**Background**

Watchmakers restore the friction of a cannon pinion, the small tube that carries the minute hand, by pressing a dent into its wall. Ordinary nippers can cut the tube in two. Dealers in watch tools want small end cutting pliers that close to a set gap, dent the tube and go no further. With the limit released, they should also nip soft, thin wire. The maker is a small hand-tool works. It can give each piece only one heat treatment, and it has no dipping line.

**Goals**

- Work on tubes of 0.8 to 2 mm, with at least 5 mm of free depth behind the edges.
- Open at least 3.5 mm at the edges.
- Set any closed gap from 0 to 2 mm with the fingers, in steps of 0.05 mm, and hold it.
- Repeat the gap within 0.05 mm, however hard the user squeezes.
- Give 200 N at the edges for no more than 60 N on the handles.
- Have edges at least 14 mm long that meet within 0.05 mm over their length.
- Open unaided in any position, and resist closing with no more than 3 N at the hand.

**Constraints**

- No longer than 135 mm, no heavier than 100 g, and no more than 80 mm across the open handles.
- Withstand a hard squeeze of 200 N on the handles, both on a hard 2 mm pin and against the set limit.
- Edges of 54 HRC or more, for daily use.
- Used indoors at a bench, with oil and damp hands.
- 3,000 a year, at a works cost of no more than 25 euros. Tooling must pay for itself at that volume.

**Design reasoning**

**Levers and loads**

I start at the edges. They need 5 mm of free depth behind them, and a joint that carries real load needs about 9 mm of metal ahead of its pivot. I put the edges 16 mm before the pivot, which leaves over 6 mm of throat. On pliers of this length the hand presses about 75 mm behind the pivot, so the ratio is 75/16.1 = 4.7. For 200 N at the edges the hand gives 43 N, or about 45 N with the spring and some friction.

The hard squeeze sets the strength. On a hard pin, 200 N at the hand becomes 200 × 75/16.1 = 930 N at the edges, and the pivot carries the sum, 1,130 N.

An opening of 15 degrees parts the edges by 2 × 16.0 × sin 7.5° = 4.2 mm. The handles bow inward toward their ends, which keeps the open span to 70 mm.

**Keeping two long edges in line**

A lap joint is the cheap choice. In a joint 8 mm thick its halves are 4 mm each, with their middle planes 4 mm apart, so the hard squeeze tips them with 1,130 × 4 = 4,500 N mm. Only the rivet's heads resist that, and the edges would soon cross. I choose a box joint: one member passes through a slot in the other, and two 2.35 mm cheeks hold it from both sides.

The slot is 3.3 mm high and the tongue 3.27 mm thick on its ground pads. That 0.03 mm of play, on a joint 12.5 mm wide, lets 16.5 mm edges rock by 0.03 × 16.5/12.5 = 0.04 mm.

The pivot is a 3 mm rivet of soft C10C, upset into a countersink in each cheek and finished flush. In double shear it sees 1,130/(2 × 7.0) = 81 MPa. It has only 0.01 mm of play, because that play shows in the dent. Once the stop lands, the load on the rivet reverses, and the edges close a further 0.01 × (16.1 + 13)/13 = 0.02 mm.

The edges are twice as long as the box is thick. Carrying their 16.5 mm back over the 19 mm of the joint would add 19 × 12.5 × 8.5 mm of steel, about 16 g, and use up the mass limit. So each jaw flares out just ahead of the joint. Its edge is a 70 degree wedge with a 0.2 mm land, so that it dents a tube without splitting it.

**The stop**

A screw through one shank lands on the other. Set 40 mm behind the pivot it would carry only 375 N and adjust more finely. But the closed shanks are 21 mm apart there, so a long screw would stand among the fingers and the spring. At 13 mm the shanks are about 3 mm apart, and 16 mm of screw is enough. The price is load: 200 × 75/13 = 1,150 N.

With M3 × 0.5, one turn moves the edges 0.5 × 16.1/13 = 0.62 mm. A step of 0.05 mm is then 29 degrees, or 3.3 mm at the rim of a 13 mm knurled disc, which fingers can judge.

The tapped hole weakens the shank where bending is high. Beside an M3 hole, 5 mm of the 8 mm width remains, 4.7 mm deep under the nut's seat: 200 × 62/(5 × 4.7²/6) = 670 MPa. M4 would leave 4 mm and raise this to 840 MPa before any concentration at the rim. I keep M3, but the hard-worked screw stays an open point.

The screw's tip is domed, and its landing is square to it when the edges are 1 mm apart, the middle of the range. A knurled nut locks the setting. It pulls the screw outward, the same way as the tip load pushes it, so the play of the thread is already taken up when the tip lands.

**Opening by itself**

A coil between the shanks would need seats and would gather dirt beside the screw. A single leaf would scrape along the opposite shank. I use two equal leaves that meet on the centre line, stamped with one tool.

Each is 0.4 × 5 mm spring steel with 26 mm free, its kink formed 5 degrees further than it sits. Open, the tips press with about 2.5 N at 16 mm from the pivot, which is 40 N mm, or 0.53 N at the hand. A handle's own weight makes about 16 N mm. Strip of 0.3 mm would give 40 × 0.75³ = 17 N mm, which leaves nothing for friction. Shut, I estimate 1.4 N at the hand and 930 MPa at the kink, in strip of 1,400 MPa.

**Making it for 25 euros**

Cutting a member from solid means a block of about 120 × 29 × 16.5 mm, 450 g, for a piece of less than 43 g. I forge instead, and draw both members with the same jaw and handle, so that one die makes 6,000 blanks a year. The forging asks for draft and for oval handles. Milling asks for cutter radii in the corners, and the slot is sawn and broached.

With one heat treatment a piece I can't harden the edges alone, so the whole member must reach their 54 HRC. That would leave 42CrMo4 almost untempered around a tapped hole, and at a safer 48 HRC it serves for thin tube and soft wire, not for hard wire. Brazed hard edges would cost too much. So the members are 60WCrV8, a shock-resisting tool steel, which one hardening and a temper near 300 °C leave at about 55 HRC right through. I buy the forgings soft-annealed, which leaves the works its one treatment for the hardening.

The screw is turned from 42CrMo4 and hardened to 39 HRC. The nut is turned from free-cutting steel, since it carries only finger torque. The leaves are stamped from hard strip, and need a stress relief after forming because use bends the kink open. The pins that hold them are bought, ISO 8746, 1.4 × 3 mm.

Without a dipping line, the grips are soft PVC moulded over one handle at a time. The skin is 1.1 to 1.5 mm thick over most of the handle, and hollow round the leaf where it flexes.

**Order of assembly**

1. Spread the soft box to 9.3 mm at about 700 °C, too cool to harden it, pass the other member's handle through, and press the cheeks shut.
2. Bore the pivot through the pair; spot face and tap the stop hole.
3. Harden and temper the pair, hone the bore and lap the joint free.
4. Set the rivet, work the joint loose, and grind the faces flush and the edges together. Polish and oil.
5. Pin on the leaves, then mould the grips over their roots.
6. Run the nut onto the screw and turn the screw into the shank.

**Check against the brief**

- Free depth behind the edges: met, over 6 mm against 5.
- Opening: met, 4.2 mm against 3.5, which admits a 2 mm tube.
- Closed gap: met, 0 to about 3 mm against 2. Steps of 0.05 mm are met at 29 degrees each. Whether the lock holds is to be tested.
- Repeat within 0.05 mm: not shown, and likely missed. Play gives 0.02 mm, or 0.04 mm at the ends of the edges if they also rock, and the spring of the steel adds to that. The squash of the screw's tip alone adds 0.02 mm in a hard squeeze, 0.06 mm in all. The tongue's play must come down before a test is worth making.
- Hand force for 200 N: met, about 45 N against 60.
- Edges: 16.5 mm long against 14, met. They are ground as a pair and can rock 0.04 mm; meeting within 0.05 mm is to be tested.
- Return: resistance met by calculation, 0.53 to 1.4 N against 3. Opening in any position isn't shown. A kink bent 1 degree short leaves about 0.43 N when open, or 32 N mm. The handle's weight takes 16, and friction must be measured against the rest.
- Size and mass: met, 122 mm closed against 135, 70 mm span against 80, 83 g against 100.
- Hard squeeze: not met against the set limit, since the screw's tip would dent; the rest is to be tested. A pin harder than the edges will nick them. I estimate 975 MPa at the rim of the tapped hole and 750 MPa in the jaw on a 2 mm pin, against a yield near 1,800 MPa. But steel this hard can crack from a nick or a thread before it yields, so tests must show that the tapped shank and the edges stand the squeeze. The screw is the weak piece: off-centre contact bends it, and I estimate first yield at 1,370 N against 1,150 N, a margin of 1.2. Its dome fares worse: contact reaches about 2,700 MPa, and 39 HRC starts to dent near 1,800. The screw needs the members' steel and hardness, which starts to dent near 2,900.
- Edge hardness: not shown until measured. The usual tempering figures for 60WCrV8 give about 55 HRC against 54. That leaves only 1 HRC, so trial pieces must fix the temper, and each batch is measured. For daily use, edge wear and fatigue of the leaf's kink are also to be tested. Tests must also show that a box in this steel spreads and closes without cracks.
- Oil and damp hands: to be tested. The steel is oiled, not plated.
- Works cost and tooling: not costed. The shared forging, the single leaf tool and the bought pins serve it; the tool steel costs more than 42CrMo4. Piece cost and tooling at 3,000 a year must be worked out against the 25 euros before release.

design.py (build123d, millimetres) builds the pieces and their assembly, and ends with product, the parts list, where each made piece names the folder of its shop programs. Its other words: bodies: what moves as one, the first standing still; joins: how the copies of a body hold; joints: a tree, each at 0 in the pose drawn; after: joints that move first; holds_by: the pair that keeps a setting, or hand, or load; flexible: thin and springy; stops: copies that meet at the end of a range; order: each copy with the way it comes from, and how far; show: about six seconds of the product at work; set: formed after fitting; comes_out: pulls right out; bends: pressed aside as the other moves; yearly: how many are made in a year; spec: the ratings, loads, sizes and flows of such a product; turn: leaves its place by turning.

FILE: design.py
from functools import cache
from math import cos, degrees, radians, sin, sqrt, tan

from build123d import *


# Both members are drawn alike: rivet on the Z axis, jaw at -X -Y, handle at +X +Y, edge over the X axis.
OPEN = 15  # degrees between the members, at rest
LEAN = 1.65

# Box joint
BOX_W, BOX_T, FACED_TO = 12.5, 8, 16
CHEEK_FRONT_R, TONGUE_FRONT = 8.8, 9.3
CHEEK_REAR_R, CHEEK_REAR_Y = 9.7, 1.2
CROTCH_R = 1  # a cutter's radius
GUSSET_R = 8  # where the tongue joins its shank
SHOULDER_GAP, SHOULDER_TIP = 0.2, 0.6
SLOT_H, SPREAD = 3.3, 9.3  # the slot, and how far it is opened to let the other handle through
SLOT_END = 8.4  # the tongue meets the rear end of the slot, which stops the opening
SLOT_SKEW, SLOT_FRONT, SLOT_REAR = 30, 10.3, 9  # the tongue's slanting way through the box
PAD_D, PAD_H, TONGUE_PLAY = 14, 0.1, 0.03  # ground bearing face on each side of the tongue
PIVOT_D, PIVOT_PLAY, SINK_D = 3, 0.01, 4.4  # flush rivet, upset tight and worked free
EDGE_BREAK = 0.3

# Jaw
REACH, EDGE_L = 16.5, 16.5
CROWN, NOSE_R = 10, 0.5  # the front falls back from the edge
BEVEL = 40
FACET, FACET_W = 30, 0.4  # a small outer bevel backs the edge, which is a wedge of 70 degrees
LAND = 0.2  # the edge dents a tube without splitting it
THROAT_Y, THROAT_R = 3.1, 2.8
FLARE_X, FLARE_R = 10, 5
JAW_SLOPE, JAW_CHAMFER = 10, 1.7

# Handle: the line of its inner face runs straight from the crotch, then bows inward
CROTCH, SPLAY = (10, 0.7), 18
STRAIGHT, BOW_R = 45, 74
WAIST_X, WAIST_R, WAIST_TURN = 6, 40, 30
SEAT_TO, SEAT_R = 39, 3  # end of the flat under the leaf
OVAL = [(0, 0), (0.05, 0.9), (0.03, 1.15), (0.85, 1.15), (0.95, 0.85), (1, 0)]  # half section, drafted on both sides
LAST_ROW, ROW_STEP = 93.5, 8
# Rows across that line: inner side, outer side, half height, and its fall toward the leaf where the grip wraps that
TANG = [(-2.4, 10, 6.4), (-1.8, 5.9, 4.6), (-1.4, 4.6, 4.3), (-1.2, 4.6, 4.3),
        (-1.1, 4.8, 4.3), (-0.6, 5, 4.3), (-0.1, 5, 4.1), (0.1, 4.9, 4), (0.1, 4.9, 4),  # under the grip
        (0.2, 4.8, 4), (0.3, 4.7, 3.9), (0.4, 4.5, 3.7), (0.6, 4.2, 3.4)]  # under the grip
GRIP = [(-7, 5.7, 6.5, 2.6), (-4.5, 5.7, 6.2, 1.6), (-2.7, 5.9, 5.8, 0.6), (-2.2, 6.1, 5.5), (-1.6, 6.4, 5.5), (-1.4, 6.4, 5.5),
        (-1.4, 6.4, 5.5), (-1.3, 6.3, 5.5), (-1.2, 6.2, 5.4), (-1.1, 6, 5.2), (-0.9, 5.7, 4.9)]
MOUTH_X, MOUTH_R, LIP_R = 28, 30, 0.6
POCKET_DRAFT = 0.5  # the mouth is hollow as far as the leaf's kink
POCKET_GAP = 0.25  # the skin stands off the leaf, so that it flexes freely

# Leaf spring
LEAF_T, LEAF_W, LEAF_R, LEAF_TAIL = 0.4, 5, 8, 0.9
KINK_AT, KINK, KINK_R = 30, 15, 3  # where it leaves the shank
PRELOAD = 5  # degrees that the kink is bent further than it sits
LEAF_ROOT, LEAF_CORNER_R, LEAF_HOLE_AT, LEAF_HOLE_D = 8.5, 1, 6, 1.5  # riveted root
PIN_D, PIN_L, PIN_HEAD_D, PIN_HEAD_H, PIN_HOLE = 1.4, 3, 2.6, 0.9, 3.2  # ISO 8746 drive pin

# Stop screw and lock nut: ISO thread M3 x 0.5
THREAD_D, PITCH, THREAD_L, SCREW_X = 3, 0.5, 16, 13
TIP_R, RELIEF_D, RELIEF_W = 12, 2.3, 1  # domed tip and thread relief
SPOT_D, SPOT_Y = 5, 6.4  # full seat for the nut's collar, sunk in the shank
LANDING_D, LANDING_TURN = 4, 3.5  # flat for the tip, square to the screw when the edges are 1 mm apart
KNOB_D, KNOB_T, KNOB_CHAMFER = 13, 2.5, 0.3
COLLAR_D, COLLAR_L = 4.6, 2.3
KNURLS, KNURL_D, KNURL_DEPTH = 56, 1, 0.14  # a rolled straight knurl, drawn with shallow round flutes
TIP_Y, NUT_Y = -3, 8  # as set, with the nut slack

HALF_W = BOX_W / 2
TONGUE_T = SLOT_H - TONGUE_PLAY
DOME_H = TIP_R - sqrt(TIP_R**2 - RELIEF_D**2 / 4)
TIP_H = DOME_H + (THREAD_D - RELIEF_D) / 2  # with the chamfer that starts the thread
FACET_X = -REACH + FACET_W * tan(radians(CROWN))
LAND_X = FACET_X + FACET_W * tan(radians(FACET))
JAW_KNEE = EDGE_L / 2 - (HALF_W - JAW_CHAMFER) * tan(radians(JAW_SLOPE))
JAW_END = [(0, EDGE_L / 2), (JAW_CHAMFER - HALF_W, JAW_KNEE), (-HALF_W, JAW_KNEE - JAW_CHAMFER)]
SHANK = Pos(*CROTCH) * Rot(Z=SPLAY)
LANDING = Rot(Z=-LANDING_TURN) * Pos(SCREW_X, -TIP_Y)
LEAF_LINE = SHANK * Pos(KINK_AT, -LEAF_T / 2) * Rot(Z=KINK)
LEAF_SEAT = SHANK * Pos(KINK_AT + LEAF_HOLE_AT, 0)
PIN_SEAT = LEAF_SEAT * Pos(0, -LEAF_T) * Rot(X=90)
LEAF_TURN = SPLAY + OPEN / 2 + KINK  # the two tips lie back to back on the centre line
LEAF_ARM = ((Rot(Z=OPEN / 2) * LEAF_LINE).position.Y - LEAF_T / 2) / sin(radians(LEAF_TURN))
LEAF_END = LEAF_R * tan(radians(LEAF_TURN / 2)) + LEAF_TAIL


def on_shank(along, out=0):
    return tuple((SHANK * Pos(along, out)).position)[:2]


def station(along):
    """The plane across the handle, that far from the crotch; its X points outward."""
    bow = degrees(max(along - STRAIGHT, 0) / BOW_R)
    return Plane(SHANK * Pos(min(along, STRAIGHT), -BOW_R) * Rot(Z=-bow) * Pos(0, BOW_R) * Plane.YZ.location)


@cache
def handle(grip):
    """An oval bar with a round end: the forged tang, or the outside of its grip."""
    rows = GRIP if grip else TANG
    with BuildPart() as bar:
        for row, (inner, outer, height, *fall) in enumerate(rows, 1 - len(rows)):
            with BuildSketch(station(LAST_ROW + row * ROW_STEP)) as oval:
                with BuildLine():
                    for side in (1, -1):
                        Bezier(*[(inner + u * (outer - inner), side * v * (height - sum(fall) * (1 - u))) for u, v in OVAL])
                make_face()
        loft()
        end = station(LAST_ROW)
        revolve(split(oval.sketch, Plane.XY), Axis(end.origin, end.x_dir), 180)
    return bar.part


@cache
def outline(tongue, crotch_r=CROTCH_R):
    """The milled outline of jaw, joint and shank, closed wide of the forged handle."""
    nose = (-REACH + HALF_W * tan(radians(CROWN)), -HALF_W)
    hook = (LAND_X + LAND + THROAT_Y * tan(radians(BEVEL)), -THROAT_Y)
    corner = (-sqrt(CHEEK_FRONT_R**2 - HALF_W**2), HALF_W)
    front = -TONGUE_FRONT if tongue else -CHEEK_FRONT_R
    with BuildSketch() as plan:
        with BuildLine():
            FilletPolyline((0, -HALF_W), nose, (FACET_X, -FACET_W), radius=NOSE_R)
            Polyline((FACET_X, -FACET_W), (LAND_X, 0), (LAND_X + LAND, 0))
            FilletPolyline((LAND_X + LAND, 0), hook, (front, -THROAT_Y), (front, 0), radius=THROAT_R)
            TangentArc((front, 0), corner, tangent=(0, 1))
            Line(corner, (WAIST_X, HALF_W))
            waist = JernArc((WAIST_X, HALF_W), (1, 0), WAIST_R, WAIST_TURN)
            seat = JernArc(on_shank(SEAT_TO), SHANK.x_axis.direction, SEAT_R, -90)
            Polyline(waist @ 1, (waist @ 1) + (0, 30), (120, 40), (120, 0), seat @ 1)
            Polyline(seat @ 0, on_shank(-HALF_W), (0, -HALF_W))
        make_face()
        # Rear end of the joint: the tongue's flat stop face, or the cheeks' arc
        with BuildSketch(mode=Mode.PRIVATE) as rear:
            with Locations((0, -HALF_W)):
                Rectangle(BOX_W, HALF_W + 2, align=Align.MIN)
            if tongue:
                split(bisect_by=Plane(Rot(Z=-OPEN) * Plane.YZ.offset(SLOT_END).location), keep=Keep.BOTTOM)
            else:
                with Locations((0, CHEEK_REAR_Y)):
                    Circle(CHEEK_REAR_R, mode=Mode.INTERSECT)
        add(rear.sketch)
        fillet(plan.vertices().sort_by_distance(CROTCH)[0], GUSSET_R if tongue else crotch_r)
    return plan.sketch


@cache
def member(tongue):
    """Jaw, solid joint and handle."""
    with BuildPart() as part:
        add(handle(grip=False))
        with Locations((CROTCH[0], 0)):
            Box(2 * REACH, 2 * BOX_W, EDGE_L, align=(Align.MAX, Align.CENTER, Align.CENTER))
        extrude(outline(tongue), EDGE_L, both=True, mode=Mode.INTERSECT)
        # Faces of the joint, which flare out to the length of the edge
        with BuildSketch(Plane.XZ):
            with Locations([((FACED_TO - FLARE_X) / 2, side * (BOX_T / 2 + FLARE_R)) for side in (1, -1)]):
                SlotCenterToCenter(FACED_TO + FLARE_X, 2 * FLARE_R)
        extrude(amount=BOX_W, both=True, mode=Mode.SUBTRACT)
        # Two facets at each end of the jaw
        with BuildSketch(Plane.YZ):
            Polygon(*JAW_END, (-HALF_W, EDGE_L / 2), align=None)
            mirror(about=Plane.XZ)
        extrude(amount=-REACH, mode=Mode.SUBTRACT)
        with Locations(LEAF_SEAT * Rot(X=90)):
            Hole(PIN_D / 2, PIN_HOLE)
    return part.part


@cache
def slot_plan():
    with BuildSketch() as plan:
        Rectangle(2 * SLOT_END, 2 * BOX_W)
        with Locations(Rot(Z=SLOT_SKEW) * Pos((SLOT_REAR - SLOT_FRONT) / 2, 0)):
            Rectangle(SLOT_FRONT + SLOT_REAR, 2 * BOX_W)
    return plan.sketch


def make_outer_member():
    with BuildPart() as part:
        add(member(tongue=False))
        extrude(slot_plan(), SLOT_H / 2, both=True, mode=Mode.SUBTRACT)
        with Locations(Pos(Z=BOX_T / 2), Rot(X=180) * Pos(Z=BOX_T / 2)):
            CounterSinkHole(PIVOT_D / 2, SINK_D / 2, BOX_T / 2, 90)
        # Tapped hole for the stop screw, spot faced for its nut
        with Locations(Pos(SCREW_X, SPOT_Y + COLLAR_L) * Rot(X=-90)):
            CounterBoreHole(THREAD_D / 2, SPOT_D / 2, COLLAR_L, BOX_W)
        # Broken edge along each cheek
        with BuildSketch(Plane.YZ):
            with Locations([(-HALF_W, side * BOX_T / 2) for side in (1, -1)]):
                RegularPolygon(EDGE_BREAK, 4)
        extrude(amount=FLARE_X, both=True, mode=Mode.SUBTRACT)
    return part.part


def make_inner_member():
    with BuildPart() as part:
        add(member(tongue=True))
        # Room for a cheek on each face of the tongue
        floor = TONGUE_T / 2 - PAD_H
        with BuildSketch(Plane.XY.offset(floor), Plane.XY.offset(-floor - BOX_T)):
            with Locations((0, -CHEEK_REAR_Y)):
                Circle(CHEEK_REAR_R + SHOULDER_GAP)
            split(bisect_by=Plane.YZ)
            Circle(CHEEK_FRONT_R + SHOULDER_GAP)
            with Locations((0, -SHOULDER_TIP)):
                Rectangle(FLARE_X, HALF_W, align=(Align.MAX, Align.MIN))
        extrude(amount=BOX_T, mode=Mode.SUBTRACT)
        with BuildSketch():
            Circle(PAD_D / 2)
            add(outline(tongue=True), mode=Mode.INTERSECT)
        extrude(amount=TONGUE_T / 2, both=True)
        Hole(PIVOT_D / 2)
        # Landing of the stop screw
        with BuildSketch(Plane(LANDING * Plane.XZ.location)):
            Circle(LANDING_D / 2)
        extrude(amount=HALF_W, mode=Mode.SUBTRACT)
    return part.part


def make_pivot_rivet():
    """As set: upset into both countersinks, and flush."""
    shank, head = (PIVOT_D - PIVOT_PLAY) / 2, SINK_D / 2
    neck = BOX_T / 2 - (head - shank)
    with BuildPart() as part:
        with BuildSketch(Plane.XZ):
            Polygon((0, -BOX_T / 2), (head, -BOX_T / 2), (shank, -neck), (shank, neck), (head, BOX_T / 2), (0, BOX_T / 2), align=None)
        revolve(axis=Axis.Z)
    return part.part


@cache
def make_leaf_spring():
    """Its hole is on the Y axis, and its root lies against y = 0."""
    kink = Vector(-LEAF_HOLE_AT, -LEAF_T / 2)
    knee = kink + Vector(-LEAF_ARM, 0).rotate(Axis.Z, KINK)
    ahead = Vector(-1, 0).rotate(Axis.Z, KINK - LEAF_TURN)
    tip = knee + ahead * LEAF_END
    with BuildPart() as part:
        with BuildSketch():
            with BuildLine():
                FilletPolyline(kink + (LEAF_ROOT, 0), kink, knee, tip, radius=[KINK_R, LEAF_R])
            trace(line_width=LEAF_T)
        extrude(amount=LEAF_W / 2, both=True)
        fillet(part.edges().filter_by(Axis.Y).group_by(Axis.X)[-1], LEAF_CORNER_R)
        # Round tip
        with BuildSketch(Plane(tip, x_dir=ahead, z_dir=ahead.rotate(Axis.Z, 90))):
            Rectangle(LEAF_W, LEAF_W)
            with Locations((-LEAF_W / 2, 0)):
                Circle(LEAF_W / 2, mode=Mode.SUBTRACT)
        extrude(amount=LEAF_W / 2, both=True, mode=Mode.SUBTRACT)
        with Locations(Rot(X=90)):
            Hole(LEAF_HOLE_D / 2, 2 * LEAF_T)
    return part.part


@cache
def make_spring_rivet():
    with BuildPart() as part:
        with BuildSketch(Plane.XZ):
            with BuildLine():
                Polyline((0, PIN_HEAD_H), (0, -PIN_L), (PIN_D / 2, -PIN_L), (PIN_D / 2, 0), (PIN_HEAD_D / 2, 0))
                TangentArc((0, PIN_HEAD_H), (PIN_HEAD_D / 2, 0), tangent=(1, 0))
            make_face()
        revolve(axis=Axis.Z)
    return part.part


@cache
def grip_skin():
    with BuildPart() as part:
        add(handle(grip=True))
        # The mouth is square to the pliers, a little barrelled, with a round lip
        with BuildSketch(Plane.XZ):
            with Locations((MOUTH_X + 2 * MOUTH_R, 0)):
                SlotCenterToCenter(2 * MOUTH_R, 2 * MOUTH_R)
        extrude(amount=BOW_R, both=True, mode=Mode.INTERSECT)
        fillet(part.faces().sort_by(Axis.X)[0].edges(), LIP_R)
    return part.part


def pocket():
    """The room in which the leaf bends toward the shank."""
    with BuildPart() as part:
        with BuildSketch(Plane(LEAF_LINE * Pos(0, -LEAF_T / 2 - POCKET_GAP) * Plane.YZ.location)):
            Rectangle(HALF_W, LEAF_W + 2 * POCKET_GAP, align=(Align.MIN, Align.CENTER))
        extrude(amount=-2 * KINK_AT / 3, taper=-POCKET_DRAFT)
        split(bisect_by=Plane(SHANK * Plane.XZ.location))
    return part.part


def under_grip():
    return [member(tongue=True), LEAF_SEAT * make_leaf_spring(), PIN_SEAT * make_spring_rivet()]


@cache
def make_grip():
    # Moulded over the tang and the leaf's root instead of dipped
    with BuildPart() as part:
        add(grip_skin())
        add([pocket(), *under_grip()], mode=Mode.SUBTRACT)
    return max(part.solids(), key=lambda solid: solid.volume)


@cache
def knob():
    """A knurled disc on a collar, which stands on z = 0."""
    with BuildPart() as part:
        Cylinder(COLLAR_D / 2, COLLAR_L, align=(Align.CENTER, Align.CENTER, Align.MIN))
        with BuildSketch(Plane.XY.offset(COLLAR_L)):
            Circle(KNOB_D / 2)
        extrude(amount=KNOB_T)
        chamfer([edge for edge in part.edges().filter_by(GeomType.CIRCLE) if edge.radius > COLLAR_D], KNOB_CHAMFER)
        with BuildSketch(Plane.XY.offset(COLLAR_L)):
            with PolarLocations((KNOB_D + KNURL_D) / 2 - KNURL_DEPTH, KNURLS):
                Circle(KNURL_D / 2)
        extrude(amount=KNOB_T, mode=Mode.SUBTRACT)
    return part.part


def make_stop_screw():
    with BuildPart() as part:
        add(knob())
        with BuildSketch(Plane.XZ):
            with BuildLine():
                stem = Polyline((0, -THREAD_L), (0, 0), (RELIEF_D / 2, 0), (RELIEF_D / 2, -RELIEF_W),
                                (THREAD_D / 2, -RELIEF_W), (THREAD_D / 2, TIP_H - THREAD_L), (RELIEF_D / 2, DOME_H - THREAD_L))
                RadiusArc(stem @ 1, stem @ 0, TIP_R)
            make_face()
        revolve(axis=Axis.Z)
    return part.part


def make_lock_nut():
    with BuildPart() as part:
        add(knob())
        Hole(THREAD_D / 2)
    return part.part


LIE = Pos(Z=EDGE_L / 2 * cos(radians(LEAN)) - REACH * sin(radians(LEAN))) * Rot(Y=LEAN)
OUTER = LIE * Rot(Z=OPEN / 2)
INNER = LIE * Rot(X=180) * Rot(Z=OPEN / 2)

if __name__ == "__main__":
    assembly = Compound(children=[
        OUTER * make_outer_member(),  # Outer member-1
        INNER * make_inner_member(),  # Inner member-1
        LIE * make_pivot_rivet(),  # Pivot rivet-1
        OUTER * Pos(SCREW_X, TIP_Y + THREAD_L) * Rot(X=-90) * make_stop_screw(),  # Stop screw-1
        OUTER * Pos(SCREW_X, NUT_Y) * Rot(X=-90) * make_lock_nut(),  # Lock nut-1
        *[side * LEAF_SEAT * make_leaf_spring() for side in (OUTER, INNER)],  # Leaf spring
        *[side * PIN_SEAT * make_spring_rivet() for side in (OUTER, INNER)],  # Spring rivet
        *[side * make_grip() for side in (OUTER, INNER)],  # Grip
    ])

at = lambda place, *point: list((place * Pos(*point)).position)
way = lambda place, *step: list((place * Pos(*step)).position - place.position)
turns = lambda travel: 360 * travel / PITCH
m3 = lambda male, start, end: [{"male": male, "d": THREAD_D, "pitch": PITCH, "from": start, "to": end}]
UP, OUTWARD = way(LIE, 0, 0, 1), way(OUTER, 0, 1, 0)
NUT_DOWN, NUT_UP = turns(SPOT_Y - NUT_Y), turns(TIP_Y + THREAD_L - NUT_Y - COLLAR_L - KNOB_T)
SQUEEZE, HAND_X = 200, 75  # a hard squeeze in newtons, and where the hand presses
BACK_OUT = 3 * 360  # lets the edges meet
LANDS = OPEN - LANDING_TURN  # the squeeze at which the screw, as set, meets its landing
# The spread box swings open about the end of its slot, and follows the bow of the other handle
SWING, SWING_AT = 40, (8, 4.2)
THREADING = [(7.5, -14), (9, -30), (12, -24), (15, -18), (30, -22)]

product = {
    "name": "End-jaw pliers with stop screw",
    "yearly": 3000,
    "pieces": {
        # Both members are hardened right through to about 55 HRC, after they are interlocked and before their edges are ground
        "Outer member": {"folder": "outer_member", "material": "tool steel 60WCrV8", "finish": "polished steel",
                         "threads": m3(False, [SCREW_X, SPOT_Y, 0], [SCREW_X, CROTCH[1] + 1, 0])},
        "Inner member": {"folder": "inner_member", "material": "tool steel 60WCrV8", "finish": "polished steel"},
        "Pivot rivet": {"folder": "pivot_rivet", "material": "cold-heading steel C10C", "finish": "polished steel", "set": True},
        "Stop screw": {"folder": "stop_screw", "material": "alloy steel 42CrMo4", "finish": "steel",
                       "threads": m3(True, [0, 0, TIP_H - THREAD_L], [0, 0, -RELIEF_W])},
        "Lock nut": {"folder": "lock_nut", "material": "free-cutting steel 11SMnPb30", "finish": "steel",
                     "threads": m3(False, [0, 0, 0], [0, 0, COLLAR_L + KNOB_T])},
        "Leaf spring": {"folder": "leaf_spring", "material": "spring steel", "finish": "polished steel", "flexible": True},
        "Spring rivet": {"bought": "round head grooved drive pin ISO 8746 1.4x3", "material": "steel", "finish": "steel"},
        "Grip": {"folder": "grip", "material": "PVC", "finish": "#0c2f80 plastic"},  # soft PVC of 80 Shore A
    },
    "bodies": {
        "outer": ["Outer member-1", "Pivot rivet-1", "Leaf spring-1", "Spring rivet-1", "Grip-1"],
        "inner": ["Inner member-1", "Leaf spring-2", "Spring rivet-2", "Grip-2"],
        "screw": ["Stop screw-1"],
        "nut": ["Lock nut-1"],
    },
    "joins": [
        ["Pivot rivet-1", "Outer member-1", "stake"],
        ["Spring rivet-1", "Outer member-1", "press"],
        ["Spring rivet-2", "Inner member-1", "press"],
        *[["Grip-1", under, "overmould"] for under in ("Outer member-1", "Leaf spring-1", "Spring rivet-1")],
        *[["Grip-2", under, "overmould"] for under in ("Inner member-1", "Leaf spring-2", "Spring rivet-2")],
    ],
    "joints": [
        {"name": "squeeze", "type": "hinge", "on": "outer", "moves": "inner", "at": at(LIE, 0, 0, 0), "axis": UP,
         "range": [0, OPEN], "after": {"adjust": BACK_OUT}},
        {"name": "adjust", "type": "screw", "on": "outer", "moves": "screw", "at": at(OUTER, SCREW_X, SPOT_Y, 0), "axis": OUTWARD,
         "pitch": PITCH, "range": [NUT_DOWN - NUT_UP, turns(THREAD_L)], "after": {"lock": NUT_UP}, "comes_out": True,
         "holds_by": ["Lock nut-1", "Outer member-1"]},
        {"name": "lock", "type": "screw", "on": "screw", "moves": "nut", "at": at(OUTER, SCREW_X, NUT_Y, 0), "axis": OUTWARD,
         "pitch": PITCH, "range": [NUT_DOWN, NUT_UP]},
    ],
    "stops": [
        {"joint": "squeeze", "at": 0, "between": ["Inner member-1", "Outer member-1"]},  # tongue on the end of the slot
        {"joint": "squeeze", "at": OPEN, "between": ["Inner member-1", "Outer member-1"]},  # edge on edge
        {"joint": "lock", "at": NUT_DOWN, "between": ["Lock nut-1", "Outer member-1"]},
    ],
    "bends": [["Leaf spring-1", "Leaf spring-2"], ["Leaf spring-2", "Leaf spring-1"]],
    "order": [
        {"put": ["Inner member-1"]},
        # The box is spread hot for this and pressed shut again, while both members are soft and unbored; they are finished as a pair
        {"put": ["Outer member-1"], "turn": {"at": at(OUTER, *SWING_AT, 0), "axis": UP, "angle": SWING},
         "path": [way(OUTER * Rot(Z=SWING), *move, 0) for move in THREADING]},
        {"put": ["Pivot rivet-1"], "from": UP, "travel": 15},
        {"put": ["Leaf spring-1"], "from": UP, "travel": 15},
        {"put": ["Spring rivet-1"], "from": way(OUTER * PIN_SEAT, 0, 0, 1), "travel": 6},  # by a C-shaped squeezer, from the side
        {"put": ["Leaf spring-2"], "from": UP, "travel": 15},
        {"put": ["Spring rivet-2"], "from": way(INNER * PIN_SEAT, 0, 0, 1), "travel": 6},
        {"put": ["Grip-1", "Grip-2"], "from": way(LIE, 1, 0, 0), "travel": 80},  # formed in place, not pushed on
        {"group": "stop", "steps": [{"put": ["Stop screw-1"]}, {"put": ["Lock nut-1"], "from": way(OUTER, 0, -1, 0), "travel": THREAD_L}]},
        {"put": ["@stop"], "from": OUTWARD, "travel": THREAD_L},
    ],

    "spec": {"size": [120, None, None], "grams": 83, "loads": [
        {"joint": "squeeze", "newtons": SQUEEZE},
        {"on": "Stop screw-1", "newtons": SQUEEZE * HAND_X / SCREW_X, "way": OUTWARD, "at": at(OUTER, SCREW_X, TIP_Y, 0)},  # from its tip into the shank's thread
    ]},

    "show": [
        {"move": {"lock": NUT_DOWN}, "seconds": 1},
        {"move": {"squeeze": LANDS}, "seconds": 0.9},
        {"move": {"squeeze": 0}, "seconds": 0.6},
        {"move": {"lock": 0}, "seconds": 0.7},
        {"move": {"adjust": BACK_OUT}, "seconds": 1},
        {"move": {"squeeze": OPEN}, "seconds": 1},
        {"move": {"squeeze": 0}, "seconds": 0.8},
    ],
}
